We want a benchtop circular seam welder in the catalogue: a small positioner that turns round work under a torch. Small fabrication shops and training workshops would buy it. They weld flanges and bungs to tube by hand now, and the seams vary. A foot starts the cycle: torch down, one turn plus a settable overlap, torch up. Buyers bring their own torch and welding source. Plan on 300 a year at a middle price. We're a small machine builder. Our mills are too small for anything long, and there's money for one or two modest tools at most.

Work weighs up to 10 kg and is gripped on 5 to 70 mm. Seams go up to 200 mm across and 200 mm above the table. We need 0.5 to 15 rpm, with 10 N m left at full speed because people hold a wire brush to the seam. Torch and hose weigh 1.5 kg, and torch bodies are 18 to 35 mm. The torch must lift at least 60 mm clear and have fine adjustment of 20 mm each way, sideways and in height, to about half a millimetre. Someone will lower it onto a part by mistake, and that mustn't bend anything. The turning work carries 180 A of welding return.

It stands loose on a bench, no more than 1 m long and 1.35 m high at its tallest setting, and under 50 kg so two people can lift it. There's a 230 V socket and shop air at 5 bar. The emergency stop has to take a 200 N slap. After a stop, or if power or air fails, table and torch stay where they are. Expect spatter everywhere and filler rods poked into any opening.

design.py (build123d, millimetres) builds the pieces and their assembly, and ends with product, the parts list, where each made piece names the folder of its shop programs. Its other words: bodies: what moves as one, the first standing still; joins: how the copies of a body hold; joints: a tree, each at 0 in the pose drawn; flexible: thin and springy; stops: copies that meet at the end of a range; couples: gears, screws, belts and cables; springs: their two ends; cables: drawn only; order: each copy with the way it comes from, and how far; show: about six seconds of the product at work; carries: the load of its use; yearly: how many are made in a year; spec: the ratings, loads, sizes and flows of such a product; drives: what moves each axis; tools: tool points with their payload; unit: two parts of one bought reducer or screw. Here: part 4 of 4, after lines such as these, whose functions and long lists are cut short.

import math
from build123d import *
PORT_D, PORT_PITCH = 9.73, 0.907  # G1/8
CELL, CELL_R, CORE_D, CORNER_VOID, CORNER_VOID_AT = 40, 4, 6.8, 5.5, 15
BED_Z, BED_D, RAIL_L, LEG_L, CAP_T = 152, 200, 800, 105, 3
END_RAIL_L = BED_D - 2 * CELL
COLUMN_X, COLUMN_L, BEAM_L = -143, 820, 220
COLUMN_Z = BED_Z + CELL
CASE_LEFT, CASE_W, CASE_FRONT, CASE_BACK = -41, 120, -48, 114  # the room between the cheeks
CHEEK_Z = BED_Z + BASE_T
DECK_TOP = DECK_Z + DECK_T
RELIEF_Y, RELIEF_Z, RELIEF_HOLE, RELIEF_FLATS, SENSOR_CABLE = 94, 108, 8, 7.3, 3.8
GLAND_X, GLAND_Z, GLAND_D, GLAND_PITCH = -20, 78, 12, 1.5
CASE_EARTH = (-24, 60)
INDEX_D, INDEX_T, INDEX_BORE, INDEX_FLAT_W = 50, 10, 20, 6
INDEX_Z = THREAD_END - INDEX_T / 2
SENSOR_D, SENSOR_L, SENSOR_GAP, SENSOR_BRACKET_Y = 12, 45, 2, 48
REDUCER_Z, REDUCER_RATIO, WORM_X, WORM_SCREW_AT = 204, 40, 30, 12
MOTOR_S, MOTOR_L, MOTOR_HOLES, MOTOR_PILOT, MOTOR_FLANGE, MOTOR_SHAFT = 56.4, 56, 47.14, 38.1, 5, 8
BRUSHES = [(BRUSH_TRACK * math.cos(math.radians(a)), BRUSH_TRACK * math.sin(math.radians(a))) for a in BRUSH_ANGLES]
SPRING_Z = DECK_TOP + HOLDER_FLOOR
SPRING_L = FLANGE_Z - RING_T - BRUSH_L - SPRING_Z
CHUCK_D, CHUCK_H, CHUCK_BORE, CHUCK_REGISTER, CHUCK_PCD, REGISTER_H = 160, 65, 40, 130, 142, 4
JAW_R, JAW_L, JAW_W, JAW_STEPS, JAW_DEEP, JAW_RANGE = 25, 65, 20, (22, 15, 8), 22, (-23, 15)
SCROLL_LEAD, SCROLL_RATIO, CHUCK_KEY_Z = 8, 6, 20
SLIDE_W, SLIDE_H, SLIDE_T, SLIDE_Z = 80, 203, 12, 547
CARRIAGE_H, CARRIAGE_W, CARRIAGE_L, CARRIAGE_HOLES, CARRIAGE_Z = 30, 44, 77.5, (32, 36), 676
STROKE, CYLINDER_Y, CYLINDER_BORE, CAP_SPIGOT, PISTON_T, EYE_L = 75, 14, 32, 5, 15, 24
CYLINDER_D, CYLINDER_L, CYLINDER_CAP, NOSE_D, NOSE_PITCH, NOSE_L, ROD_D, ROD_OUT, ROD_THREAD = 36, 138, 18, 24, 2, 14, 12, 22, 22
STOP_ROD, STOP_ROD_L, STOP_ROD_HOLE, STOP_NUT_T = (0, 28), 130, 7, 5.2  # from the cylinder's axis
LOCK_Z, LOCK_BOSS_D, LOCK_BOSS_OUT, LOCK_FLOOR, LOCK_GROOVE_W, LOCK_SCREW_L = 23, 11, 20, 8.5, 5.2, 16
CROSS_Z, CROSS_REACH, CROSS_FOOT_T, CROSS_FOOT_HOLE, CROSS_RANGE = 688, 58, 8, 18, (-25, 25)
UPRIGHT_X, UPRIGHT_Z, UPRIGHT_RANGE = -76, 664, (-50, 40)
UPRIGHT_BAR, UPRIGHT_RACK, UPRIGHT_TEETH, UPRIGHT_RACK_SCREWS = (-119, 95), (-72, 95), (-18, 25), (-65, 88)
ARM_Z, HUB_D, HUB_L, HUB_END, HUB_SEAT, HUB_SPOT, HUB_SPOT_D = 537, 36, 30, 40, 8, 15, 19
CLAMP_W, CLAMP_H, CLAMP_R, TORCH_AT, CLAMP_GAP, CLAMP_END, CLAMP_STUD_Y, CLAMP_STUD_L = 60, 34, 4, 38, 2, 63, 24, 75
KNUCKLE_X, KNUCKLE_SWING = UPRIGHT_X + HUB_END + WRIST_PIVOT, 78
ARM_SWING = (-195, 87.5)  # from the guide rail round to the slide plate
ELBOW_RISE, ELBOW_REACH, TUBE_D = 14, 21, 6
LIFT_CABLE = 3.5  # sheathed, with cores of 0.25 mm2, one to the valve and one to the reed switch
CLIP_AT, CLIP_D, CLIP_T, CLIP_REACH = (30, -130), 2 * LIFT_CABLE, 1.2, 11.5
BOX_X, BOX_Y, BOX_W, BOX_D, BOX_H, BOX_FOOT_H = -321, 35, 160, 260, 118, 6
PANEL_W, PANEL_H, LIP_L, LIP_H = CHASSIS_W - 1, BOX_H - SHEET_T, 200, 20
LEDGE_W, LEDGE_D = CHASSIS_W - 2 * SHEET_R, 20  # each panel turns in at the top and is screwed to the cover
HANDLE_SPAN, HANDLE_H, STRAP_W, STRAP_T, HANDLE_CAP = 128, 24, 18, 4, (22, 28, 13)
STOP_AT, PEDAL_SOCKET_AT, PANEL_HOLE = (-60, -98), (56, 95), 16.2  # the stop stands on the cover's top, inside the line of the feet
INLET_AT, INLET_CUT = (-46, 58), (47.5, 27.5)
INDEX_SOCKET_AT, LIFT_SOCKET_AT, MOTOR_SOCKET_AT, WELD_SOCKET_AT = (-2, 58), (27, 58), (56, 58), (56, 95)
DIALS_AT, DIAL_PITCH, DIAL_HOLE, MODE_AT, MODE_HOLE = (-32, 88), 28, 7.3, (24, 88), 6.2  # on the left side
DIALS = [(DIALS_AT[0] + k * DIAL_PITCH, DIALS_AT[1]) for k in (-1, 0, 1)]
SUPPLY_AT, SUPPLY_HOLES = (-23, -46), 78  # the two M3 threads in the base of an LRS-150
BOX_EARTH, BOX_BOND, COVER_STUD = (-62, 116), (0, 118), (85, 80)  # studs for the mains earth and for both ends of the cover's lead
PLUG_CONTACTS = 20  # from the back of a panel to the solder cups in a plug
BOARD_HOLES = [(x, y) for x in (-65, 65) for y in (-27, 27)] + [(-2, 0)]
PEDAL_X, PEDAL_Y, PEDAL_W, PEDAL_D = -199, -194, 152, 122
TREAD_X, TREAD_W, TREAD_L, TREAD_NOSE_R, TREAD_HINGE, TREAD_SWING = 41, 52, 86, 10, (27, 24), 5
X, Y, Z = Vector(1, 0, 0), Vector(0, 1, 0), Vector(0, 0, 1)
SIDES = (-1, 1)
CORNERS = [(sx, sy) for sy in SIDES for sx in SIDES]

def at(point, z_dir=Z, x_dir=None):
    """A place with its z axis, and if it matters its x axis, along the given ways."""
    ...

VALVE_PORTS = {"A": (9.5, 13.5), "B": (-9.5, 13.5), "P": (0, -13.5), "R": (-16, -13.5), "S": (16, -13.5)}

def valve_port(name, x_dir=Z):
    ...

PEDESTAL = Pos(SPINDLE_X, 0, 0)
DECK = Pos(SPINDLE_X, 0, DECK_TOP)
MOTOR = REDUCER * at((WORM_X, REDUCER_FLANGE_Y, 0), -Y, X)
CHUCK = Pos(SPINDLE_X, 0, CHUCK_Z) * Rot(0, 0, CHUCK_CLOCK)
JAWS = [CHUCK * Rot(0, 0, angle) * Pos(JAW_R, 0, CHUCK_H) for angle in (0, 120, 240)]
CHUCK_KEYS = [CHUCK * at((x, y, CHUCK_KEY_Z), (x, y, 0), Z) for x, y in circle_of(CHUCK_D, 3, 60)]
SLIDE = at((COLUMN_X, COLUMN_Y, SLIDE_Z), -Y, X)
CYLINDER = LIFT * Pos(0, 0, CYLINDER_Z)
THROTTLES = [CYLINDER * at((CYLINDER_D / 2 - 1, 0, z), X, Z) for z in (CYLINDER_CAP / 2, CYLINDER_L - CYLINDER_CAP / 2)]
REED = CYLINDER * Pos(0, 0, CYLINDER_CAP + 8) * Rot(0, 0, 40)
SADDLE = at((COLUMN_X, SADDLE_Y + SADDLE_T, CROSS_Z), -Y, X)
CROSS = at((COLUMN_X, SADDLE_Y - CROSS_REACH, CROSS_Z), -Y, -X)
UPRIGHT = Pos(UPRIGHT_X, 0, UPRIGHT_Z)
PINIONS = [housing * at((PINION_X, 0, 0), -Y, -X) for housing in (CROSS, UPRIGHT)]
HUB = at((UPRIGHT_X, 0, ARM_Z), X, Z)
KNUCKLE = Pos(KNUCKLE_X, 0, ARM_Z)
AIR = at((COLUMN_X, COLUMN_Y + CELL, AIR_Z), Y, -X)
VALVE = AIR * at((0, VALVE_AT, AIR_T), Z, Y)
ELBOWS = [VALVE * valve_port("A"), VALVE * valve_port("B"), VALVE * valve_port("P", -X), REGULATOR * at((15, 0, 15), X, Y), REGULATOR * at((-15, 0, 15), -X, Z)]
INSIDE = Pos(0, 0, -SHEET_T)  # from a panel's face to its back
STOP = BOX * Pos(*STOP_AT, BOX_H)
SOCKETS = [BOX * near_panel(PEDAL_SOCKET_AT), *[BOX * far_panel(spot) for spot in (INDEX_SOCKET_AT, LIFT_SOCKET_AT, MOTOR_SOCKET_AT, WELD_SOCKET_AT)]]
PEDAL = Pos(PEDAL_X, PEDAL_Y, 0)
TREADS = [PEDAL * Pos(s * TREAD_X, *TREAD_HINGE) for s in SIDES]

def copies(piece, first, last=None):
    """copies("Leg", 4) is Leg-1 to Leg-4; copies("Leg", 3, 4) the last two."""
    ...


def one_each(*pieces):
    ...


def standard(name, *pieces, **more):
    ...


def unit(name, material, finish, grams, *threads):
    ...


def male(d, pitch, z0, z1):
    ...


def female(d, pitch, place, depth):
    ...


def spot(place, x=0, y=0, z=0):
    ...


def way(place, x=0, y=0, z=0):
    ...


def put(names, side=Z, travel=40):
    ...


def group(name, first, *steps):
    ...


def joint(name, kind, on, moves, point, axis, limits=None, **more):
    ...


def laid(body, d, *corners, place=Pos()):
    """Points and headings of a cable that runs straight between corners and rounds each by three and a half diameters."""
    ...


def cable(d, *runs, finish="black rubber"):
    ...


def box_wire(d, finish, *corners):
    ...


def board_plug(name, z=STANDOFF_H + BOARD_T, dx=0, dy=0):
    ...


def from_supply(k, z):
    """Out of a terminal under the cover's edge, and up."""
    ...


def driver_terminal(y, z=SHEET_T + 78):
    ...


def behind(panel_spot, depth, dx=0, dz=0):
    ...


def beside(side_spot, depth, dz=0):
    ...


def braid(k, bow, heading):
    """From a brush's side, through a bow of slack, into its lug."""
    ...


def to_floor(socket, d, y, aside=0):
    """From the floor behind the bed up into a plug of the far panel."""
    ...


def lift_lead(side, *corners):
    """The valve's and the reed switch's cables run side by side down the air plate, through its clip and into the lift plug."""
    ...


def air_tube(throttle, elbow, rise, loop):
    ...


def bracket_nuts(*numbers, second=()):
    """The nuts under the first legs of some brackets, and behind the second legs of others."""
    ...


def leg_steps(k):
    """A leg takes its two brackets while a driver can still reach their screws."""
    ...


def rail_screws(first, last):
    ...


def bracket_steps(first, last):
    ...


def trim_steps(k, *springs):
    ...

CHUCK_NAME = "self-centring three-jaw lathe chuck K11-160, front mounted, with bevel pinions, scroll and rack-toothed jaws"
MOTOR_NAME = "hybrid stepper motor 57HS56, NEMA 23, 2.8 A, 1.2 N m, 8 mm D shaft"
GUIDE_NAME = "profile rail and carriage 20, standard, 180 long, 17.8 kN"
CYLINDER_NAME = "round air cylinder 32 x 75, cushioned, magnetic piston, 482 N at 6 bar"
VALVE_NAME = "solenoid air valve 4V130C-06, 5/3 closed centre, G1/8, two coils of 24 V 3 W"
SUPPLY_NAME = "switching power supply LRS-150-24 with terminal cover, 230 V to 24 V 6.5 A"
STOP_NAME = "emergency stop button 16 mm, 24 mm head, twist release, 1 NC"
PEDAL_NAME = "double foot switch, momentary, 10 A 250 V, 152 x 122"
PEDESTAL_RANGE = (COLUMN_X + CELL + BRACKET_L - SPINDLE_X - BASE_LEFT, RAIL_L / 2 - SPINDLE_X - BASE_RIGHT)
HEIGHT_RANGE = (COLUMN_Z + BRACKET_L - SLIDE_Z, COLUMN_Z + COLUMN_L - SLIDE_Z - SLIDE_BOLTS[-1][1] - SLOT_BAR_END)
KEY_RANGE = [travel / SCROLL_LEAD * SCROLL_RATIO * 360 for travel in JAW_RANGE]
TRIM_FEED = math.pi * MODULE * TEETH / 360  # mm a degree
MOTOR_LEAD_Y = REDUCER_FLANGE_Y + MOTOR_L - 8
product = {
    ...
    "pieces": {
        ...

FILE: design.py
        "Motor rotor": unit(MOTOR_NAME, "steel", "ground steel", 200),
        "Spindle washer": unit("shaft end washer M6, 20 x 3", "steel", "zinc steel", 6.6),
        "Brush": unit("copper-graphite earthing brush 20 x 22 with 16 mm2 side braid, 95 A", "copper graphite", "copper", 42),
        "Braid lug": unit("crimped tubular cable lug 16 mm2, M8", "copper, tinned", "tin", 8),
        **{piece: unit("large washer ISO 7093 M6, 6.4 x 18 x 1.6", "steel", "zinc steel", 2.8) for piece in ("Flange washer", "Holder washer")},
        "Flange spring washer": unit("conical spring washer DIN 6796 M6, 14 x 1.5, drawn flat", "spring steel", "zinc steel", 1.4),
        "Thrust washer": unit("sintered bronze thrust washer 10 x 14 x 1.5", "bronze", "bronze", 0.8),
        "Post bush": unit("wrapped plain bearing bush, PTFE lined, ISO 3547, 25 x 28 x 20", "ptfe on steel", "tin", 18),
        "Strain relief": unit("strain relief bushing, hole 8 x 7.3, round cord 3.8", "pa6", "black plastic", 0.5),
        "Cable clip": unit("nylon P-clip 7 mm, 10 wide, M4, black", "pa6", "black plastic", 0.7),
        "Lock washer": unit("spring lock washer M4, DIN 127 B, 4.1 x 7.6 x 0.9", "zinc steel", "zinc steel", 0.2),
        "Drag spring": {**unit("disc spring DIN 2093 B, 16 x 8.2 x 0.6, 410 N", "spring steel 51CrV4", "blackened steel", 0.7), "flexible": True},
        "Brake spring": {**unit("disc spring DIN 2093 C, 12.5 x 6.2 x 0.35, 151 N", "spring steel 51CrV4", "blackened steel", 0.25), "flexible": True},
        "Earth lug": unit("bare ring terminal 2.5 mm2, M4", "copper, tinned", "tin", 1.2),
        "Chuck body": unit(CHUCK_NAME, "cast iron", "bright steel", 6500),
        "Chuck scroll": unit(CHUCK_NAME, "hardened steel", "ground steel", 800),
        "Chuck pinion": unit(CHUCK_NAME, "hardened steel", "steel", 70),
        "Chuck jaw": unit(CHUCK_NAME, "hardened steel", "steel", 330),
        "Guide rail": unit(GUIDE_NAME, "bearing steel", "ground steel", 398),
        "Guide carriage": unit(GUIDE_NAME, "bearing steel", "ground steel", 300, *[female(5, 0.8, Pos(sx * CARRIAGE_HOLES[0] / 2, sy * CARRIAGE_HOLES[1] / 2, CARRIAGE_H), 7) for sx, sy in CORNERS]),
        "Cylinder head": unit(CYLINDER_NAME, "aluminium", "aluminium", 60, male(NOSE_D, NOSE_PITCH, 0, -NOSE_L), female(PORT_D, PORT_PITCH, CYLINDER.inverse() * THROTTLES[0], 7)),
        "Cylinder barrel": unit(CYLINDER_NAME, "aluminium", "aluminium", 70),
        "Cylinder tail": unit(CYLINDER_NAME, "aluminium", "dark grey paint", 70, female(PORT_D, PORT_PITCH, CYLINDER.inverse() * THROTTLES[1], 7)),
        "Piston rod": unit(CYLINDER_NAME, "steel", "chrome", 190, male(10, 1.25, -ROD_OUT, -ROD_OUT - ROD_THREAD)),
        "Throttle": unit("two-way throttle elbow G1/8, 6 mm tube, 10 bar", "brass", "nickel", 18, male(PORT_D, PORT_PITCH, 0, -6)),
        "Elbow": unit("push-in elbow G1/8, 6 mm tube, swivelling, 10 bar", "brass", "black plastic", 13, male(PORT_D, PORT_PITCH, 0, -6)),
        "Silencer": unit("flat sintered silencer G1/8", "brass", "brass", 5, male(PORT_D, PORT_PITCH, 0, -6)),
        "Reed switch": unit("cylinder reed switch 24 V with band clip for 32 bore", "stainless steel", "stainless steel", 12),
        "Valve": unit(VALVE_NAME, "aluminium", "aluminium", 85, *[female(PORT_D, PORT_PITCH, valve_port(name), 8) for name in VALVE_PORTS]),
        "Valve coil": unit(VALVE_NAME, "pa6 over copper", "black plastic", 55),
        "Regulator": unit("miniature filter regulator G1/8, 0.5 to 7 bar", "aluminium", "dark grey paint", 120, *[female(PORT_D, PORT_PITCH, at((s * 15, 0, 15), X * s), 8) for s in SIDES],
                          female(PORT_D, PORT_PITCH, Pos(0, 0, 30), 11)),
        "Pressure gauge": unit("back-entry pressure gauge 40, 0 to 10 bar, G1/8", "brass", "black paint", 72, male(PORT_D, PORT_PITCH, 0, -8)),
        "Lock screw": unit("adjustable clamping lever 30, male M5 x 16, die-cast zinc", "zinc alloy", "nickel", 21, male(5, 0.8, 0, -LOCK_SCREW_L)),
        **{piece: unit("conical spring washer DIN 6796 M8, 18 x 2, drawn flat", "spring steel", "zinc steel", 3.1) for piece in ("Hub washer", "Knuckle washer")},
        "Spring pin": unit("coiled spring pin ISO 8750, 3 x 10", "spring steel", "blackened steel", 0.4),
        "Post pin": unit("coiled spring pin ISO 8750, 4 x 16", "spring steel", "blackened steel", 1),
        "Handle": unit("strap handle for instrument cases, 128 centres, 18 wide, plated end caps, M4", "pvc on spring steel", "chrome", 60, *[female(4, 0.7, at((0, s * HANDLE_SPAN / 2, 0), -Z), 9) for s in SIDES]),
        "Power supply": unit(SUPPLY_NAME, "aluminium", "aluminium", 480, *[female(3, 0.5, at((0, s * SUPPLY_HOLES / 2, 0), -Z), 4) for s in SIDES]),
        "Terminal cover": unit(SUPPLY_NAME, "pc", "clear", 2),
        "Stepper driver": unit("microstep driver DM542, 20 to 50 V, 4.2 A, optically isolated inputs", "aluminium", "black paint", 230),
        "Mains inlet": unit("power entry module AC-01, IEC C14 inlet with two-pole switch and 3.15 A slow fuse, 250 V, snap-in", "pa6", "black plastic", 28),
        "Stop switch": unit(STOP_NAME, "pa6", "black plastic", 10, male(16, 1, -0.5, -9.5)),
        "Stop button": unit(STOP_NAME, "pa6", "#b0203c plastic", 5),
        "Signal socket": unit("GX aviation connector, 16 mm panel socket, 3 pins, 125 V, 7 A", "zinc alloy", "nickel", 12, male(16, 1, 0, 11.5)),
        "Index socket": unit("GX aviation connector, 16 mm panel socket, 4 pins, 125 V, 5 A", "zinc alloy", "nickel", 12, male(16, 1, 0, 11.5)),
        "Lift socket": unit("GX aviation connector, 16 mm panel socket, 6 pins, 125 V, 4 A", "zinc alloy", "nickel", 12, male(16, 1, 0, 11.5)),
        "Motor socket": unit("GX aviation connector, 16 mm panel socket, 5 pins, 125 V, 5 A", "zinc alloy", "nickel", 12, male(16, 1, 0, 11.5)),
        "Weld socket": unit("GX aviation connector, 16 mm panel socket, 2 pins, 125 V, 7 A", "zinc alloy", "nickel", 12, male(16, 1, 0, 11.5)),
        "Signal plug": unit("GX aviation plug GX16-3, 3 contacts, 7 mm cable, 200 V, 7 A", "zinc alloy", "nickel", 23, female(16, 1, Pos(0, 0, 11.5), 7)),
        "Index plug": unit("GX aviation plug GX16-4, 4 contacts, 7 mm cable, 200 V, 5 A", "zinc alloy", "nickel", 23, female(16, 1, Pos(0, 0, 11.5), 7)),
        "Lift plug": unit("GX aviation plug GX16-6, 6 contacts, 7 mm cable, 200 V, 4 A", "zinc alloy", "nickel", 23, female(16, 1, Pos(0, 0, 11.5), 7)),
        "Motor plug": unit("GX aviation plug GX16-5, 5 contacts, 7 mm cable, 200 V, 5 A", "zinc alloy", "nickel", 23, female(16, 1, Pos(0, 0, 11.5), 7)),
        "Panel nut": unit("hex lock nut M16x1, 19 across flats, 2.5 high", "brass", "nickel", 2.6, female(16, 1, Pos(0, 0, 2.5), 2.5)),
        "Potentiometer": unit("potentiometer WH148 B10K, M7 bush, D shaft", "zinc steel", "zinc steel", 8, male(7, 0.75, 1, 7)),
        "Dial nut": unit("panel nut M7x0.75, 10 across flats", "brass", "nickel", 0.8, female(7, 0.75, Pos(0, 0, 2), 2)),
        "Dial knob": unit("fluted push-on dial knob 20 x 16 for a 6 mm D shaft", "abs", "matt black plastic", 3),
        "Mode switch": unit("miniature toggle switch M6, SPST on-off, 3 A", "pa6", "nickel", 4, male(6, 0.75, 0, 8)),
        "Mode switch nut": unit("panel nut M6x0.75, 8 across flats", "brass", "nickel", 0.4, female(6, 0.75, Pos(0, 0, 1.6), 1.6)),
        "Pedal tray": unit(PEDAL_NAME, "aluminium", "#a9a8ad paint", 420),
        "Red tread": unit(PEDAL_NAME, "abs", "#c62f26 plastic", 32),
        "Black tread": unit(PEDAL_NAME, "abs", "#1d1b2b plastic", 32),
        **standard("ISO4762 M3x10", "Rack screw"),
        **standard("ISO4762 M3x25", "Valve screw"),
        **standard("ISO4762 M4x35", "Regulator screw"),
        **standard("ISO4762 M5x12", "Motor screw", "Saddle screw", "Yoke screw"),
        **standard("ISO4762 M5x16", "Cross housing screw"),
        **standard("ISO4762 M5x20", "Guide screw", "Pinch screw", finish="blackened steel"),
        **standard("ISO4762 M5x30", "Mount screw", finish="blackened steel"),
        **standard("ISO4762 M6x16", "Cheek screw", "Deck screw", "Slide screw", "Brake screw", "Air plate screw", "Roll screw", finish="blackened steel"),
        **standard("ISO4762 M6x18", "Box screw", finish="zinc steel"),
        **standard("ISO4762 M6x20", "Holder screw", finish="blackened steel"),
        **standard("ISO4762 M6x22", "Base screw", finish="blackened steel"),
        **standard("ISO4762 M6x25", "Housing screw"),
        **standard("ISO4762 M8x16", "Bracket screw", finish="zinc steel"),
        **standard("ISO4762 M8x20", "Knuckle screw", finish="blackened steel"),
        **standard("ISO4762 M8x25", "Link screw", finish="zinc steel"),
        **standard("ISO4762 M8x40", "Lug screw"),
        **standard("ISO4762 M8x45", "Column screw"),
        **standard("ISO4762 M8x65", "Chuck screw"),
        **standard("ISO4017 M8x35", "Return screw", material="brass", finish="brass"),
        **standard("ISO7380 M3x5", "Supply screw"),  # the supply lets a screw enter 3 mm at most
        **standard("ISO7380 M3x6", "Board screw"),
        **standard("ISO7380 M4x6", "Lid screw", finish="zinc steel"),
        **standard("ISO7380 M4x6", "Cover screw", finish="#f6f7f9 paint"),
        **standard("ISO7380 M4x8", "Handle screw", finish="zinc steel"),
        **standard("ISO7380 M4x10", "Guard screw", "Sensor screw", "Earth screw", "Driver screw", "Clip screw"),
        **standard("ISO7380 M6x12", "Spindle screw", "Torque arm screw"),
        **standard("ISO7380 M6x20", "Flange screw"),
        **standard("ISO10642 M4x12", "Ring screw"),
        **standard("ISO4026 M4x6", "Worm screw"),
        **standard("ISO4026 M5x12", "Set screw"),
        **standard("ISO2338 8x20", "Torque pin"),
        **standard("ROD M5x75", "Clamp stud"),
        **standard("ROD M6x130", "Stop rod"),
        **standard("ROD M8x45", "Hub stud"),
        **standard("ISO4032 M4", "Driver nut", "Earth nut"),
        **standard("ISO4032 M6", "Stop nut"),
        **standard("ISO4032 M8", "Return nut", material="brass", finish="brass"),
        **standard("ISO4035 M8", "Return back nut", material="brass", finish="brass"),
        **standard("ISO7040 M8", "Drag nut"),
        **standard("ISO4035 M12", "Foot nut"),
        **standard("DIN1587 M8", "Dome nut"),
        **standard("DIN315 M5", "Wing nut"),
        **standard("ISO7089 M3", "Supply washer"),
        **standard("ISO7089 M4", "Clip washer"),
        **standard("ISO7089 M8", "Lug washer"),
        **standard("DIN6799 12", "Rod clip"),
        **standard("CLINCH M4", "Clinch nut"),
        **standard("STUD M4x10", "Earth stud"),
        **standard("STANDOFF M3x10", "Standoff"),
        **standard("GLAND M12", "Cable gland"),
        **standard("FOOT 20x6", "Box foot"),
    },
    "bodies": {
        "frame": copies("Long rail", 2),
        "pedestal": one_each("Base plate", "Front cheek", "Rear cheek", "Deck", "Left guard", "Right guard", "Strain relief", "Cable gland", "Earth lug", "Lock washer", "Earth screw", "Bearing housing", "Lip seal",
                             "Sensor bracket", "Index sensor", "Reducer case", "Motor", "Torque arm", "Torque pin", "Brush holder", "Return screw", "Return back nut")
        + [name for piece in ("Base screw", "Cheek screw", "Deck screw", "Housing screw", "Motor screw", "Torque arm screw") for name in copies(piece, 4)]
        + [name for piece in ("Slot bar", "Bearing cup", "Sensor screw", "Sensor nut", "Holder washer", "Holder screw", "Brush spring", "Brush", "Braid lug", "Return nut") for name in copies(piece, 2)]
        + copies("Guard screw", 8),
        "rotor": one_each("Motor rotor", "Reducer worm", "Worm screw"),
        "spindle": one_each("Spindle", "Grease ring", "Support washer", "Tab washer", "Locknut", "Index disc", "Set screw", "Key", "Reducer wheel", "Spindle washer", "Spindle screw",
                            "Insulating disc", "Chuck flange", "Spatter lid", "Lid screw", "Contact ring", "Chuck body")
        + copies("Bearing cone", 2) + copies("Insulating sleeve", 4) + copies("Flange washer", 4) + copies("Flange spring washer", 4) + copies("Flange screw", 4) + copies("Ring screw", 4) + copies("Chuck screw", 3),
        "scroll": ["Chuck scroll-1"],
        **{f"key pinion {k}": [f"Chuck pinion-{k}"] for k in (1, 2, 3)},
        **{f"jaw {k}": [f"Chuck jaw-{k}"] for k in (1, 2, 3)},
        "slide": one_each("Slide plate", "Guide rail", "Cylinder mount", "Cylinder head", "Cylinder barrel", "Cylinder tail", "Stop tube", "Reed switch")
        + copies("Slide screw", 4) + copies("Slide bar", 2) + copies("Brake spring", 2) + copies("Brake screw", 2) + copies("Guide screw", 3) + copies("Mount screw", 3) + copies("Throttle", 2),
        "saddle": one_each("Saddle", "Guide carriage", "Yoke", "Piston rod", "Rod sleeve", "Rod clip", "Stop rod", "Cross housing", "Post bush", "Pinion bush", "Lock screw", "Spring pin")
        + copies("Saddle screw", 4) + copies("Yoke screw", 2) + copies("Stop nut", 2) + copies("Cross housing screw", 3) + ["Thrust washer-1", "Thrust washer-3"],
        "cross knob": ["Pinion-1", "Trim knob-1", "Drag washer-1", "Drag nut-1", "Set screw-2"],
        "cross bar": one_each("Cross bar", "Cross rack", "Bar cap", "Link", "Pinch screw", "Post", "Link screw", "Lug screw", "Lug washer", "Upright housing")
        + ["Pinion bush-2", "Lock screw-2", "Thrust washer-2", "Thrust washer-4"] + copies("Rack screw", 2) + copies("Post pin", 4),
        "height knob": ["Pinion-2", "Trim knob-2", "Drag washer-2", "Drag spring-1", "Drag nut-2", "Set screw-3"],
        "upright bar": one_each("Upright bar", "Upright rack", "Hub stud", "Hub washer", "Dome nut") + copies("Rack screw", 3, 4),
        "arm": one_each("Arm hub", "Roll screw"),
        "wrist": one_each("Wrist", "Knuckle screw", "Knuckle washer"),
        "torch clamp": one_each("Clamp body", "Clamp cap") + copies("Torch jaw", 2) + copies("Clamp stud", 2) + copies("Wing nut", 2),
        "stop button": ["Stop button-1"],
        "red tread": ["Red tread-1"],
        "black tread": ["Black tread-1"],
    },
    "joins": [
        *[[f"Leg cap-{k}", f"Leg-{k}", "press"] for k in (1, 2, 3, 4)],
        ["Wide cap-1", "Cross beam-1", "press"], ["Wide cap-2", "Cross beam-1", "press"], ["Wide cap-3", "Column-1", "press"],
        *[[f"Bearing cup-{k}", "Bearing housing-1", "press"] for k in (1, 2)],
        ["Bearing cone-1", "Spindle-1", "press"],
        ["Lip seal-1", "Bearing housing-1", "press"], ["Torque pin-1", "Base plate-1", "press"], ["Strain relief-1", "Left guard-1", "snap"],
        ["Pinion bush-1", "Cross housing-1", "glue"], ["Pinion bush-2", "Upright housing-1", "glue"], ["Post bush-1", "Cross housing-1", "press"], ["Bar cap-1", "Cross bar-1", "press"],
        ["Spring pin-1", "Saddle-1", "press"], *[[name, "Post-1", "press"] for name in copies("Post pin", 4)], ["Rod clip-1", "Rod sleeve-1", "snap"],
        ["Torch jaw-1", "Clamp body-1", "glue"], ["Torch jaw-2", "Clamp cap-1", "glue"],
        ["Link-1", "Cross bar-1", "clamp"], ["Reed switch-1", "Cylinder barrel-1", "clamp"],
        *[[name, "Box chassis-1", "press"] for name in copies("Clinch nut", 8) + copies("Standoff", len(BOARD_HOLES))],
        *[[f"Dial knob-{k}", f"Potentiometer-{k}", "press"] for k in (1, 2, 3)],
        *[[name, "Box chassis-1", "glue"] for name in copies("Box foot", 4)],
        ["Rating plate-1", "Box cover-1", "glue"], ["Mains inlet-1", "Box chassis-1", "snap"], ["Earth stud-1", "Box cover-1", "press"],
        # Thread locker on what turns or shakes
        *[[name, holder, "glue"] for holder, names in (("Spindle-1", ["Spindle screw-1", *copies("Flange screw", 4)]), ("Chuck flange-1", copies("Ring screw", 4)), ("Index disc-1", ["Set screw-1"]),
                                                       ("Reducer worm-1", ["Worm screw-1"]), ("Trim knob-1", ["Set screw-2"]), ("Trim knob-2", ["Set screw-3"]),
                                                       ("Slide bar-1", ["Brake screw-1"]), ("Slide bar-2", ["Brake screw-2"]), ("Cylinder mount-1", ["Cylinder head-1"]), ("Piston rod-1", ["Rod sleeve-1"]),
                                                       ("Yoke-1", ["Stop rod-1"]), ("Upright bar-1", ["Hub stud-1"]), ("Clamp body-1", copies("Clamp stud", 2))) for name in names],
    ],
    "joints": [
        joint("pedestal setting", "slide", "frame", "pedestal", spot(PEDESTAL, z=BED_Z), X, PEDESTAL_RANGE, holds_by=["Base plate-1", "Long rail-1"]),
        joint("chuck", "hinge", "pedestal", "spindle", spot(DECK), Z),
        joint("motor", "hinge", "pedestal", "rotor", spot(MOTOR), Y),
        # The scroll locks itself against the jaws
        joint("chuck key 1", "hinge", "spindle", "key pinion 1", spot(CHUCK_KEYS[0], z=-15), way(CHUCK_KEYS[0], z=1), KEY_RANGE, holds_by=["Chuck pinion-1", "Chuck body-1"]),
        *[joint(f"chuck key {k}", "hinge", "spindle", f"key pinion {k}", spot(CHUCK_KEYS[k - 1], z=-15), way(CHUCK_KEYS[k - 1], z=1)) for k in (2, 3)],
        joint("scroll", "hinge", "spindle", "scroll", spot(CHUCK, z=CHUCK_H / 2), Z),
        *[joint(f"jaw {k}", "slide", "spindle", f"jaw {k}", spot(JAWS[k - 1]), way(JAWS[k - 1], x=1), JAW_RANGE) for k in (1, 2, 3)],
        # The lift goes all the way down only with the chuck moved out from under the arm.
        joint("lift height", "slide", "frame", "slide", spot(SLIDE), Z, HEIGHT_RANGE, holds_by=["Slide plate-1", "Column-1"], after={"pedestal setting": 100}),
        joint("torch lift", "slide", "slide", "saddle", spot(SADDLE), Z, (-STROKE, 0)),
        joint("cross knob", "hinge", "saddle", "cross knob", spot(PINIONS[0]), way(PINIONS[0], z=-1), [travel / TRIM_FEED for travel in CROSS_RANGE], holds_by=["Lock screw-1", "Cross bar-1"]),
        joint("cross trim", "slide", "saddle", "cross bar", spot(CROSS), -Y, CROSS_RANGE, holds_by=["Lock screw-1", "Cross bar-1"]),
        joint("height knob", "hinge", "cross bar", "height knob", spot(PINIONS[1]), way(PINIONS[1], z=-1), [travel / TRIM_FEED for travel in UPRIGHT_RANGE], holds_by=["Lock screw-2", "Upright bar-1"]),
        joint("height trim", "slide", "cross bar", "upright bar", spot(UPRIGHT), Z, UPRIGHT_RANGE, holds_by=["Lock screw-2", "Upright bar-1"]),
        joint("arm swing", "hinge", "upright bar", "arm", spot(UPRIGHT, z=UPRIGHT_BAR[0]), Z, ARM_SWING, holds_by=["Arm hub-1", "Upright bar-1"]),
        joint("torch roll", "hinge", "arm", "wrist", spot(HUB, z=HUB_L), X, holds_by=["Roll screw-1", "Wrist-1"]),
        joint("torch angle", "hinge", "wrist", "torch clamp", spot(KNUCKLE), -Y, (-KNUCKLE_SWING, KNUCKLE_SWING), holds_by=["Clamp body-1", "Wrist-1"]),
        joint("emergency stop", "slide", "frame", "stop button", spot(STOP), -Z, (0, 4), holds_by=["Stop button-1", "Stop switch-1"]),
        # The treads keep no setting: springs inside the foot switch hold them up
        joint("forward pedal", "hinge", "frame", "red tread", spot(TREADS[0]), X, (0, TREAD_SWING), holds_by=["Red tread-1", "Pedal tray-1"]),
        joint("reverse pedal", "hinge", "frame", "black tread", spot(TREADS[1]), X, (0, TREAD_SWING), holds_by=["Black tread-1", "Pedal tray-1"]),
    ],
    "stops": [
        {"joint": "pedestal setting", "at": PEDESTAL_RANGE[0], "between": ["Base plate-1", "Corner bracket-10"]},
        {"joint": "pedestal setting", "at": PEDESTAL_RANGE[1], "between": ["Base plate-1", "Leg cap-2"]},
        {"joint": "lift height", "at": HEIGHT_RANGE[0], "between": ["Slide plate-1", "Corner bracket-13"]},
        {"joint": "lift height", "at": HEIGHT_RANGE[1], "between": ["Slide bar-1", "Wide cap-3"]},
        {"joint": "torch lift", "at": -STROKE, "between": ["Stop nut-1", "Cylinder mount-1"]},
        {"joint": "torch lift", "at": 0, "between": ["Piston rod-1", "Cylinder tail-1"]},
        *[{"joint": "cross trim", "at": end, "between": ["Cross bar-1", "Lock screw-1"]} for end in CROSS_RANGE],
        *[{"joint": "height trim", "at": end, "between": ["Upright bar-1", "Lock screw-2"]} for end in UPRIGHT_RANGE],
        *[{"joint": "torch angle", "at": s * KNUCKLE_SWING, "between": ["Clamp body-1", "Wrist-1"]} for s in SIDES],
    ],
    "couples": [
        {"follows": "motor", "drive": "chuck", "ratio": REDUCER_RATIO, "between": ["Reducer worm-1", "Reducer wheel-1"], "unit": True},
        {"follows": "scroll", "drive": "chuck key 1", "ratio": 1 / SCROLL_RATIO, "between": ["Chuck scroll-1", "Chuck pinion-1"], "unit": True},
        *[{"follows": f"chuck key {k}", "drive": "scroll", "ratio": SCROLL_RATIO, "between": [f"Chuck pinion-{k}", "Chuck scroll-1"], "unit": True} for k in (2, 3)],
        *[{"follows": f"jaw {k}", "drive": "scroll", "ratio": SCROLL_LEAD / 360, "between": [f"Chuck jaw-{k}", "Chuck scroll-1"], "unit": True} for k in (1, 2, 3)],
        {"follows": "cross trim", "drive": "cross knob", "ratio": TRIM_FEED, "between": ["Cross rack-1", "Pinion-1"]},
        {"follows": "height trim", "drive": "height knob", "ratio": TRIM_FEED, "between": ["Upright rack-1", "Pinion-2"]},
    ],
    "springs": [{"copy": f"Brush spring-{k}", "from": ["pedestal", spot(PEDESTAL, x, y, SPRING_Z)], "to": ["pedestal", spot(PEDESTAL, x, y, SPRING_Z + SPRING_L)]} for k, (x, y) in enumerate(BRUSHES, 1)],
    "drives": [
        # 0.65 N m at 600 rpm, 40:1 and 55 % give 14 N m at 15 rpm. The driver is set to 1.9 A, so the motor stalls at 0.82 N m: the 18 that the reducer bears.
        {"joint": "chuck", "by": ["Motor-1", "Motor rotor-1"], "rated": 14, "peak": 18, "speed": 90},
        # The rod side's 691 mm2 lift 345 N at 5 bar and 415 N at 6.
        {"joint": "torch lift", "by": ["Cylinder barrel-1", "Piston rod-1"], "rated": 345, "peak": 415, "speed": 100},
    ],
    "tools": [{"on": "Chuck body-1", "at": spot(CHUCK, z=CHUCK_H), "payload_kg": 10}, {"on": "Torch jaw-1", "at": spot(KNUCKLE, TORCH_AT), "payload_kg": 1.5}],
    "carries": [{"on": ["Chuck body-1"], "newtons": 100}, {"on": ["Clamp body-1"], "newtons": 15}],
    "spec": {"grams": 42000, "volts": 230, "watts": 150, "size": [RAIL_L + 2 * CELL, None, COLUMN_Z + COLUMN_L + CAP_T],
             "loads": [{"on": "Clamp body-1", "newtons": 450, "way": Z, "at": spot(KNUCKLE, TORCH_AT + 10)},  # a torch of 35 that is lowered onto the work
                       {"on": "Stop switch-1", "newtons": 200, "way": -Z}, {"joint": "chuck", "newton_metres": 18}]},
    # Rails:
    #   230 V 1.7 A, from the inlet and its fuse by two short leads to its switch, and on to the power supply
    #   earth, to the chassis stud and the supply; on to the cover by its own lead, the pedestal by the motor cable and the bed by the box's two screws
    #   24 V 6.5 A, from the power supply to board plug J1 and its 4 A fuse
    #   24 V 0.2 A stop rail, from J2 through the stop button to relay K1 (driver power), relay K2 (weld start) and, by resetting fuse F3, the valve
    #   24 V 30 mA field rail, by resetting fuse F2 to pedal, index sensor and reed switch
    #   5 V 70 mA, from the isolating converter U1 to the controller and the three dials; its signals cross by light
    # Loads and inputs; no two sockets have the same number of pins, and no two board plugs are alike (J1 JST VH, J3 Mini-Fit Jr, J2 and J7 JST PH, the others JST XH):
    #   chuck motor, 1.9 A a phase: stepper driver (power from K1 and inrush resistors by J3; step, direction and enable from J8), five-pin socket, five-core cable
    #   lift valve, two coils of 0.13 A: optical relays K3 and K4, J5, six-pin socket, three-core cable
    #   reed switch, torch down: two-core cable, six-pin socket, J5, optocoupler
    #   index sensor: three-core cable, four-pin socket, J7, optocoupler
    #   pedal: three-core cable of 2 m, which reaches the floor from a bench, three-pin socket, J6, two optocouplers
    #   stop button: J2; it drops K1, K2 and both coils. The controller watches the stop rail and the driver's rail, and closes K1 only at a new start
    #   welder's start contact: K2, J4, two-pin socket
    #   speed, delay and overlap dials, foot/auto switch: J9
    #   welding return, 180 A: chuck, flange, contact ring, two brushes, their braids, lugs between brass nuts, M8 terminal
    # Air, 5 bar: inlet elbow, filter regulator with gauge, valve, and two clear tubes to the cylinder's throttles
    #   port A raises the torch and port B lowers it; without power or air the valve shuts both, and the lift stays where it is
    #   the throttles meter in as well as out, so an empty cylinder starts slowly
    "cables": [
        box_wire(2.4, "brown", *[behind(INLET_AT, *corner) for corner in ((32, -15.5, -7), (50, -15.5, -7), (50, 10.5, -4), (32, 10.5, -4))]),
        box_wire(2.4, "blue", *[behind(INLET_AT, *corner) for corner in ((32, -15.5, 7), (43, -15.5, 7), (43, 4, 15), (43, 17.5, 4), (32, 17.5, 4))]),
        box_wire(2.4, "brown", *from_supply(0, 62), behind(INLET_AT, 50, 10.5, 4), behind(INLET_AT, 32, 10.5, 4)),
        box_wire(2.4, "blue", *from_supply(1, 54), behind(INLET_AT, 50, 17.5, -4), behind(INLET_AT, 32, 17.5, -4)),
        box_wire(2.4, "green", behind(INLET_AT, 32, -11.5), behind(INLET_AT, 42, -11.5), behind(INLET_AT, 42, -11.5, -22), (-36, BOX_EARTH[1], 36), (-36, BOX_EARTH[1], 3.7), (BOX_EARTH[0] + 12, BOX_EARTH[1], 3.7)),
        box_wire(2.4, "green", *from_supply(2, 42), behind(INLET_AT, 50, -11.5), behind(INLET_AT, 32, -11.5)),
        box_wire(2.4, "green", *from_supply(2, 48), (MOTOR_SOCKET_AT[0] + 4, 75, 48), behind(MOTOR_SOCKET_AT, 28, 4), behind(MOTOR_SOCKET_AT, 13.5, 4)),
        box_wire(2.4, "green", (BOX_BOND[0] - 12, BOX_BOND[1], 3.7), (-24, BOX_BOND[1], 3.7), (-24, BOX_BOND[1], 34), (-56, 70, 34), (-58, -40, 36), (-58, -40, 58),
                 (3.7 - BOX_W / 2, COVER_STUD[0] - 35, COVER_STUD[1]), (3.7 - BOX_W / 2, COVER_STUD[0] - 12, COVER_STUD[1])),
        box_wire(2, "black", *from_supply(4, 40), board_plug("supply", 40, 2), board_plug("supply", dx=2)),
        box_wire(2, "red", *from_supply(5, 34), board_plug("supply", 34, -2), board_plug("supply", dx=-2)),
        box_wire(4, "red", board_plug("driver"), board_plug("driver", 100), driver_terminal(-12, 100), driver_terminal(-12)),
        box_wire(4, "grey", board_plug("step"), board_plug("step", 29), (15, 68, 29), (15, 68, 96), driver_terminal(23, 96), driver_terminal(23)),
        box_wire(5, "black", driver_terminal(-30), driver_terminal(-30, 108), (66, 20, 108), behind(MOTOR_SOCKET_AT, 45), behind(MOTOR_SOCKET_AT, 13.5)),
        box_wire(3, "red", board_plug("stop"), board_plug("stop", 98), (STOP_AT[0] + 30, STOP_AT[1], 98), (STOP_AT[0] + 30, STOP_AT[1], 68), (*STOP_AT, 68), (*STOP_AT, BOX_H - 30)),
        box_wire(3, "grey", board_plug("pedal"), board_plug("pedal", PEDAL_SOCKET_AT[1]), behind(PEDAL_SOCKET_AT, BOX_D - 60), behind(PEDAL_SOCKET_AT, BOX_D - 13.5)),
        box_wire(3, "grey", board_plug("index"), board_plug("index", INDEX_SOCKET_AT[1]), behind(INDEX_SOCKET_AT, 13.5)),
        box_wire(3, "grey", board_plug("lift"), board_plug("lift", LIFT_SOCKET_AT[1]), behind(LIFT_SOCKET_AT, 13.5)),
        box_wire(3, "grey", board_plug("weld"), board_plug("weld", WELD_SOCKET_AT[1]), behind(WELD_SOCKET_AT, 13.5)),
        *[box_wire(2, "grey", board_plug("panel", dy=dy), board_plug("panel", dial[1] - 15, dy=dy), beside(dial, 65, -15), beside(dial, 5.5, -15)) for dy, dial in zip((-4, -1, 2), DIALS)],
        box_wire(2, "grey", board_plug("panel", dy=5), board_plug("panel", MODE_AT[1], dy=5), beside(MODE_AT, 70), beside(MODE_AT, 11.5)),
        cable(6, [["frame", spot(SOCKETS[0] * INSIDE, z=z), -Y] for z in (PLUG_CONTACTS, 2 * PLUG_CONTACTS)],
              [["frame", [-260, -160, 228], [0.25, 0, -1]], ["frame", [-242, -150, 172], [0.25, 0.35, -1]], ["frame", [-225, -100, 85], [0.2, 0.7, -1]],
                  ["frame", [-190, -28, 12], [1, 0.6, -0.2]], ["frame", [-164, -4, 55], [0.1, 0.1, 1]], ["frame", [-158, 40, 92], [0.2, 1, 0]],
                  ["frame", [-80, 200, 4], X], ["frame", [225, 200, 4], X], ["frame", [260, 235, 4], Y], ["frame", [225, 270, 4], -X], ["frame", [-80, 270, 4], -X],  # its slack lies behind the bed
                  ["frame", [-150, 200, 4], [-0.3, -1, 0]], ["frame", [-186, 72, 72], -Y], ["frame", [-188, 44, 42], -Z],
                  ["frame", [-225, 66, 4], [-1, 0, 0]], ["frame", [-266, -5, 4], [0.1, -1, 0]], ["frame", [-238, -54, 4], [1, -0.8, 0]], ["frame", spot(PEDAL, 0, PEDAL_D / 2 + 18, 12), -Y], ["frame", spot(PEDAL, 0, PEDAL_D / 2, 12), -Y]]),
        cable(5, laid("pedestal", 5, (WORM_X - MOTOR_S / 2, MOTOR_LEAD_Y, REDUCER_Z), (GLAND_X, MOTOR_LEAD_Y, REDUCER_Z), (GLAND_X, 62, REDUCER_Z), (GLAND_X, 62, CHEEK_Z + GLAND_Z),
                      (GLAND_X, 175, CHEEK_Z + GLAND_Z), (GLAND_X, 185, 150), place=PEDESTAL), [["frame", [60, 380, 5], [-1, 0.6, 0]], ["frame", [-90, 380, 5], [-1, -0.6, 0]]], to_floor(SOCKETS[3], 5, 230)),
        cable(2, laid("pedestal", 2, (CASE_EARTH[0], CASE_EARTH[1] + 12, CHEEK_Z + 2.2), (CASE_EARTH[0], 86, CHEEK_Z + 2.2), (GLAND_X - 8, 92, CHEEK_Z + GLAND_Z - 4), (GLAND_X, CASE_BACK - 8, CHEEK_Z + GLAND_Z),
                      (GLAND_X, CASE_BACK + 3, CHEEK_Z + GLAND_Z), place=PEDESTAL), finish="green plastic"),
        cable(SENSOR_CABLE, laid("pedestal", SENSOR_CABLE, (0, INDEX_D / 2 + SENSOR_GAP + SENSOR_L, DECK_TOP + INDEX_Z), (0, RELIEF_Y, DECK_TOP + INDEX_Z), (-22, RELIEF_Y, CHEEK_Z + RELIEF_Z),
                                 (CASE_LEFT - 7, RELIEF_Y, CHEEK_Z + RELIEF_Z), place=PEDESTAL),
              [["pedestal", spot(PEDESTAL, -61, RELIEF_Y - 2, 257), [-0.1, -0.2, -1]], ["pedestal", spot(PEDESTAL, -59, 84, 220), [0.2, 0, -1]], ["pedestal", spot(PEDESTAL, -48, 92, 184), [0.2, 0.5, -1]],
               ["pedestal", spot(PEDESTAL, -46, 122, 170), Y], ["pedestal", spot(PEDESTAL, -40, 170, 130), [0, 0.3, -1]], ["frame", [50, 400, 4], [-1, 0.6, 0]], ["frame", [-100, 400, 4], [-1, -0.6, 0]]], to_floor(SOCKETS[1], SENSOR_CABLE, 250)),
        cable(LIFT_CABLE, lift_lead(-1, spot(VALVE, 76, 26, 9), spot(VALVE, 98, 26, 9), spot(VALVE, 98, -CLIP_AT[0], 37))),
        cable(LIFT_CABLE, laid("frame", LIFT_CABLE, (-76, 26, 9), (-90, 26, 9), (-90, 5, 36), (45, 5, 36), (90, 29, 38), (90, 29, 11), (76, 29, 11), place=VALVE)),
        cable(LIFT_CABLE, laid("slide", LIFT_CABLE, spot(REED, 0, CYLINDER_D / 2 + 4.5, 22), spot(REED, 0, CYLINDER_D / 2 + 4.5, 40), spot(CYLINDER, -CELL - 3, 58, 66), spot(CYLINDER, -CELL - 3, 150, 66)),
              [["frame", [COLUMN_X + 10, 400, 790], -Z]], lift_lead(1, spot(AIR, 24, 40, 100)), finish="grey rubber"),
        air_tube(THROTTLES[0], ELBOWS[0], 25, 380),
        air_tube(THROTTLES[1], ELBOWS[1], 25, 420),
        cable(TUBE_D, [["frame", spot(ELBOWS[3], ELBOW_REACH - 2, 0, ELBOW_RISE), Z], ["frame", spot(ELBOWS[2], ELBOW_REACH - 2, 0, ELBOW_RISE), Z]], finish="clear"),
        braid(0, (69, 62, 30), [0, 1, -0.3]),
        braid(1, (5.5, 66, 31), [-0.35, 1, -0.3]),
    ],
    "order": [
        # Bed
        {"put": ["Long rail-2"]},
        put(bracket_nuts(3, 4, 11, 12, 15, 16) + ["Slot bar-2", "Box nut-2"], X, RAIL_L),
        *leg_steps(3), put("@leg 3", -X, 60), *leg_steps(4), put("@leg 4", X, 60), rail_screws(3, 4),
        group("left end", "End rail-1", put(bracket_nuts(5, 7, second=[15]), Y, END_RAIL_L)), put("@left end", -Y),
        group("right end", "End rail-2", put(bracket_nuts(6, 8, second=[16]), Y, END_RAIL_L)), put("@right end", -Y), rail_screws(7, 8), *bracket_steps(15, 16),
        *leg_steps(1), put("@leg 1", -Y, 60), *leg_steps(2), put("@leg 2", -Y, 60), rail_screws(5, 6),
        group("front rail", "Long rail-1", put(bracket_nuts(1, 2, 9, 10) + ["Slot bar-1", "Box nut-1"], X, RAIL_L)), put("@front rail", -Y, 100), rail_screws(1, 2),
        # Column
        group("column", "Cross beam-1", put(bracket_nuts(13, 14, second=(9, 10, 11, 12)), -Y, BEAM_L), put("Wide cap-1", -Y), put("Wide cap-2", Y), put("Column-1"), put(copies("Column screw", 2), -Z, 60),
              put(bracket_nuts(second=(13, 14)) + copies("Air plate nut", 2), Z, COLUMN_L), *bracket_steps(13, 14)),
        put("@column"), *bracket_steps(9, 12),
        # Pedestal
        group("pedestal", "Bearing housing-1", put("Bearing cup-1"), put("Bearing cup-2", -Z), put("Lip seal-1"), put("Deck-1", -Z), put(copies("Housing screw", 4), -Z),
              group("spindle", "Spindle-1", put("Bearing cone-1", -Z, 160)), put("@spindle", Z, 170),
              *[put(name, -Z, 110) for name in ["Bearing cone-2", *one_each("Grease ring", "Support washer", "Tab washer", "Locknut", "Index disc")]], put("Set screw-1", X, 20), put("Key-1", X, 10),
              put("Sensor bracket-1", -Z), put(copies("Sensor screw", 2), -Z, 15), group("sensor", "Index sensor-1", put("Sensor nut-2", Y)), put("Sensor nut-1", -Z), put("@sensor", Y),
              group("drive", one_each("Reducer case", "Reducer wheel", "Reducer worm"), put(one_each("Motor", "Motor rotor"), Y), put(copies("Motor screw", 4), Y, 70), put("Worm screw-1"), put("Torque arm-1", -Z), put(copies("Torque arm screw", 4), -Z)),
              put("@drive", -Z, 70), put("Spindle washer-1", -Z), put("Spindle screw-1", -Z),
              put("Front cheek-1", -Y), put(copies("Deck screw", 2), -Y),
              group("rear cheek", "Rear cheek-1", put("Cable gland-1", Y)), put("@rear cheek", Y, 60), put(copies("Deck screw", 3, 4), Y),
              group("base", "Base plate-1", put("Torque pin-1"), put("Earth lug-1"), put("Lock washer-1"), put("Earth screw-1")), put("@base", -Z), put(copies("Cheek screw", 4), -Z),
              group("left guard", "Left guard-1", put("Strain relief-1", -X, 10)), put("@left guard", -X), put(copies("Guard screw", 4), -X), put("Right guard-1", X), put(copies("Guard screw", 5, 8), X)),
        put("@pedestal"), put(copies("Base screw", 4)),
        group("brushes", "Brush holder-1", put("Return screw-1", -Z, 50), put("Return back nut-1"), put(copies("Holder washer", 2)), put(copies("Brush spring", 2), Z, 50), put(copies("Brush", 2), Z, 50),
              *map(put, copies("Braid lug", 2) + copies("Return nut", 2))),
        put("@brushes"), put(copies("Holder screw", 2)), put("Insulating disc-1"),
        group("flange", "Chuck flange-1", put("Contact ring-1", -Z), put(copies("Ring screw", 4), -Z)), put("@flange"),
        *[put(copies(piece, 4)) for piece in ("Insulating sleeve", "Flange washer", "Flange spring washer", "Flange screw")], put("Spatter lid-1"), put("Lid screw-1"),
        put(one_each("Chuck body", "Chuck scroll") + copies("Chuck pinion", 3) + copies("Chuck jaw", 3)), put(copies("Chuck screw", 3), Z, 90),

        # Torch lift and holder
        group("lift", "Slide plate-1", put("Guide rail-1", -Y), put(copies("Guide screw", 3), -Y), put("Guide carriage-1", Z, 120), put("Saddle-1", -Y), put(copies("Saddle screw", 4), -Y), put("Spring pin-1", -Y),
              put("Yoke-1"), put(copies("Yoke screw", 2)), put("Stop rod-1"),
              group("cylinder", one_each("Cylinder head", "Cylinder barrel", "Cylinder tail", "Piston rod"), put("Cylinder mount-1", -Z, 60), put("Rod sleeve-1", -Z)),
              put("@cylinder", Z, STOP_ROD_L), put(copies("Mount screw", 3)), put("Rod clip-1", -Y, 25), put("Stop nut-1"), put("Stop nut-2"), put("Stop tube-1", Z, STOP_ROD_L),
              put("Reed switch-1", Z, 170), put(copies("Throttle", 2), X),
              put(copies("Slide bar", 2), Y), put(copies("Slide screw", 4), -Y, 90), put(copies("Brake spring", 2), -Y), put(copies("Brake screw", 2), -Y)),
        put("@lift", Z, COLUMN_Z + COLUMN_L - SLIDE_Z), put("Wide cap-3"),
        group("height trim", "Upright housing-1", group("upright bar", "Upright bar-1", put("Upright rack-1", X), put(copies("Rack screw", 3, 4), X), put("Hub stud-1", -Z)),
              put("@upright bar", -Z, 140), *trim_steps(2, "Drag spring-1"), group("post", "Post-1", put(copies("Post pin", 2), Y), put(copies("Post pin", 3, 4), -Y)),
              put("@post", -Y), put("Lug washer-1", Y), put("Lug screw-1", Y, 45)),
        group("trims", "Cross housing-1", put("Post bush-1", -Y), put("@height trim", Y, 120)),
        put("@trims", -Y), put(copies("Cross housing screw", 3), -Y, 20),
        group("cross bar", "Cross bar-1", put("Cross rack-1", -X), put(copies("Rack screw", 2), -X)), put("@cross bar", -Y, 80), *trim_steps(1),
        put("Link-1", -Y), put("Link screw-1", -Y), put("Pinch screw-1", -Z), put("Bar cap-1", -Y),
        put("Arm hub-1", -Z), put("Hub washer-1", -Z), put("Dome nut-1", -Z), put("Wrist-1", X), put("Roll screw-1", Y, 20), put("Clamp body-1", -Y), put("Knuckle washer-1", -Y), put("Knuckle screw-1", -Y),
        put(copies("Clamp stud", 2), X), put("Torch jaw-1", X, 70), group("clamp cap", "Clamp cap-1", put("Torch jaw-2", -X)), put("@clamp cap", X, 70), put(copies("Wing nut", 2), X),
        # Air set
        group("air set", "Air plate-1", group("valve", ["Valve-1", *copies("Valve coil", 2)], put(copies("Silencer", 2), -X), put("Elbow-3", -X), put(copies("Elbow", 2), X)), put("@valve", Y), put(copies("Valve screw", 2), Y),
              group("regulator", "Regulator-1", put("Elbow-4", -X), put("Elbow-5", X)), put("@regulator", Y), put(copies("Regulator screw", 2), Y),
              put("Pressure gauge-1", Y), put("Cable clip-1", Y), put("Clip washer-1", Y), put("Clip screw-1", Y)),
        put("@air set", Y), put(copies("Air plate screw", 2), Y),
        # Control box
        group("box", "Box chassis-1", put(copies("Clinch nut", 2), X, 10), put(copies("Clinch nut", 3, 4), -X, 10), put(copies("Clinch nut", 5, 8), -Z, 10), put(copies("Standoff", len(BOARD_HOLES)), -Z),
              put(copies("Earth screw", 2, 3), -Z), put(copies("Earth lug", 2, 3)), put(copies("Lock washer", 2, 3)), put(copies("Earth nut", 2)),
              put("Stepper driver-1", Z, BOX_H), put(copies("Driver screw", 2), -Z), put(copies("Driver nut", 2)),
              {"put": one_each("Power supply", "Terminal cover"), "path": [Z * LIP_H, Y * LEDGE_D, Z * BOX_H]}, put(copies("Supply washer", 2), -Z), put(copies("Supply screw", 2), -Z),
              put("Control board-1", Z, BOX_H), put(copies("Board screw", len(BOARD_HOLES))),
              put("Mains inlet-1", Y), put("Signal socket-1", Y, 15), put("Panel nut-1", -Y),
              put(one_each("Index socket", "Lift socket", "Motor socket", "Weld socket"), -Y, 25), put(copies("Panel nut", 2, 5), Y), put(copies("Box foot", 4), -Z)),
        put(copies("Box spacer", 2)), put("@box"), put(copies("Box screw", 2), Z, BOX_H),
        group("cover", "Box cover-1", put("Earth stud-1", -X, 15), put("Earth lug-4", X, 15), put("Lock washer-4", X, 15), put("Earth nut-3", X, 15), put("Rating plate-1"), put("Handle-1"), put(copies("Handle screw", 2), -Z), put(one_each("Stop switch", "Stop button")), put("Panel nut-6", -Z),
              put(["Mode switch-1", *copies("Potentiometer", 3)], X, 25), put("Dial plate-1", -X), put(["Mode switch nut-1", *copies("Dial nut", 3)], -X), put(copies("Dial knob", 3), -X)),
        put("@cover", Z, BOX_H), put(copies("Cover screw", 2), -X), put(copies("Cover screw", 3, 4), X, 10), put(copies("Cover screw", 5, 8)),
        put("Signal plug-1", -Y), put(one_each("Index plug", "Lift plug", "Motor plug"), Y), put(one_each("Pedal tray", "Red tread", "Black tread")),
    ],
    "show": [
        {"move": {"pedestal setting": -75, "chuck key 1": -2700, "lift height": 45}, "seconds": 1},
        {"move": {"arm swing": -30, "cross knob": 70, "height knob": -100, "torch roll": 30, "torch angle": 20}, "seconds": 1},
        {"move": {"forward pedal": TREAD_SWING, "torch lift": -STROKE}, "seconds": 1},
        {"move": {"chuck": 365}, "seconds": 4.1, "steady": True},
        {"move": {"forward pedal": 0, "torch lift": 0}, "seconds": 1},
    ],
}
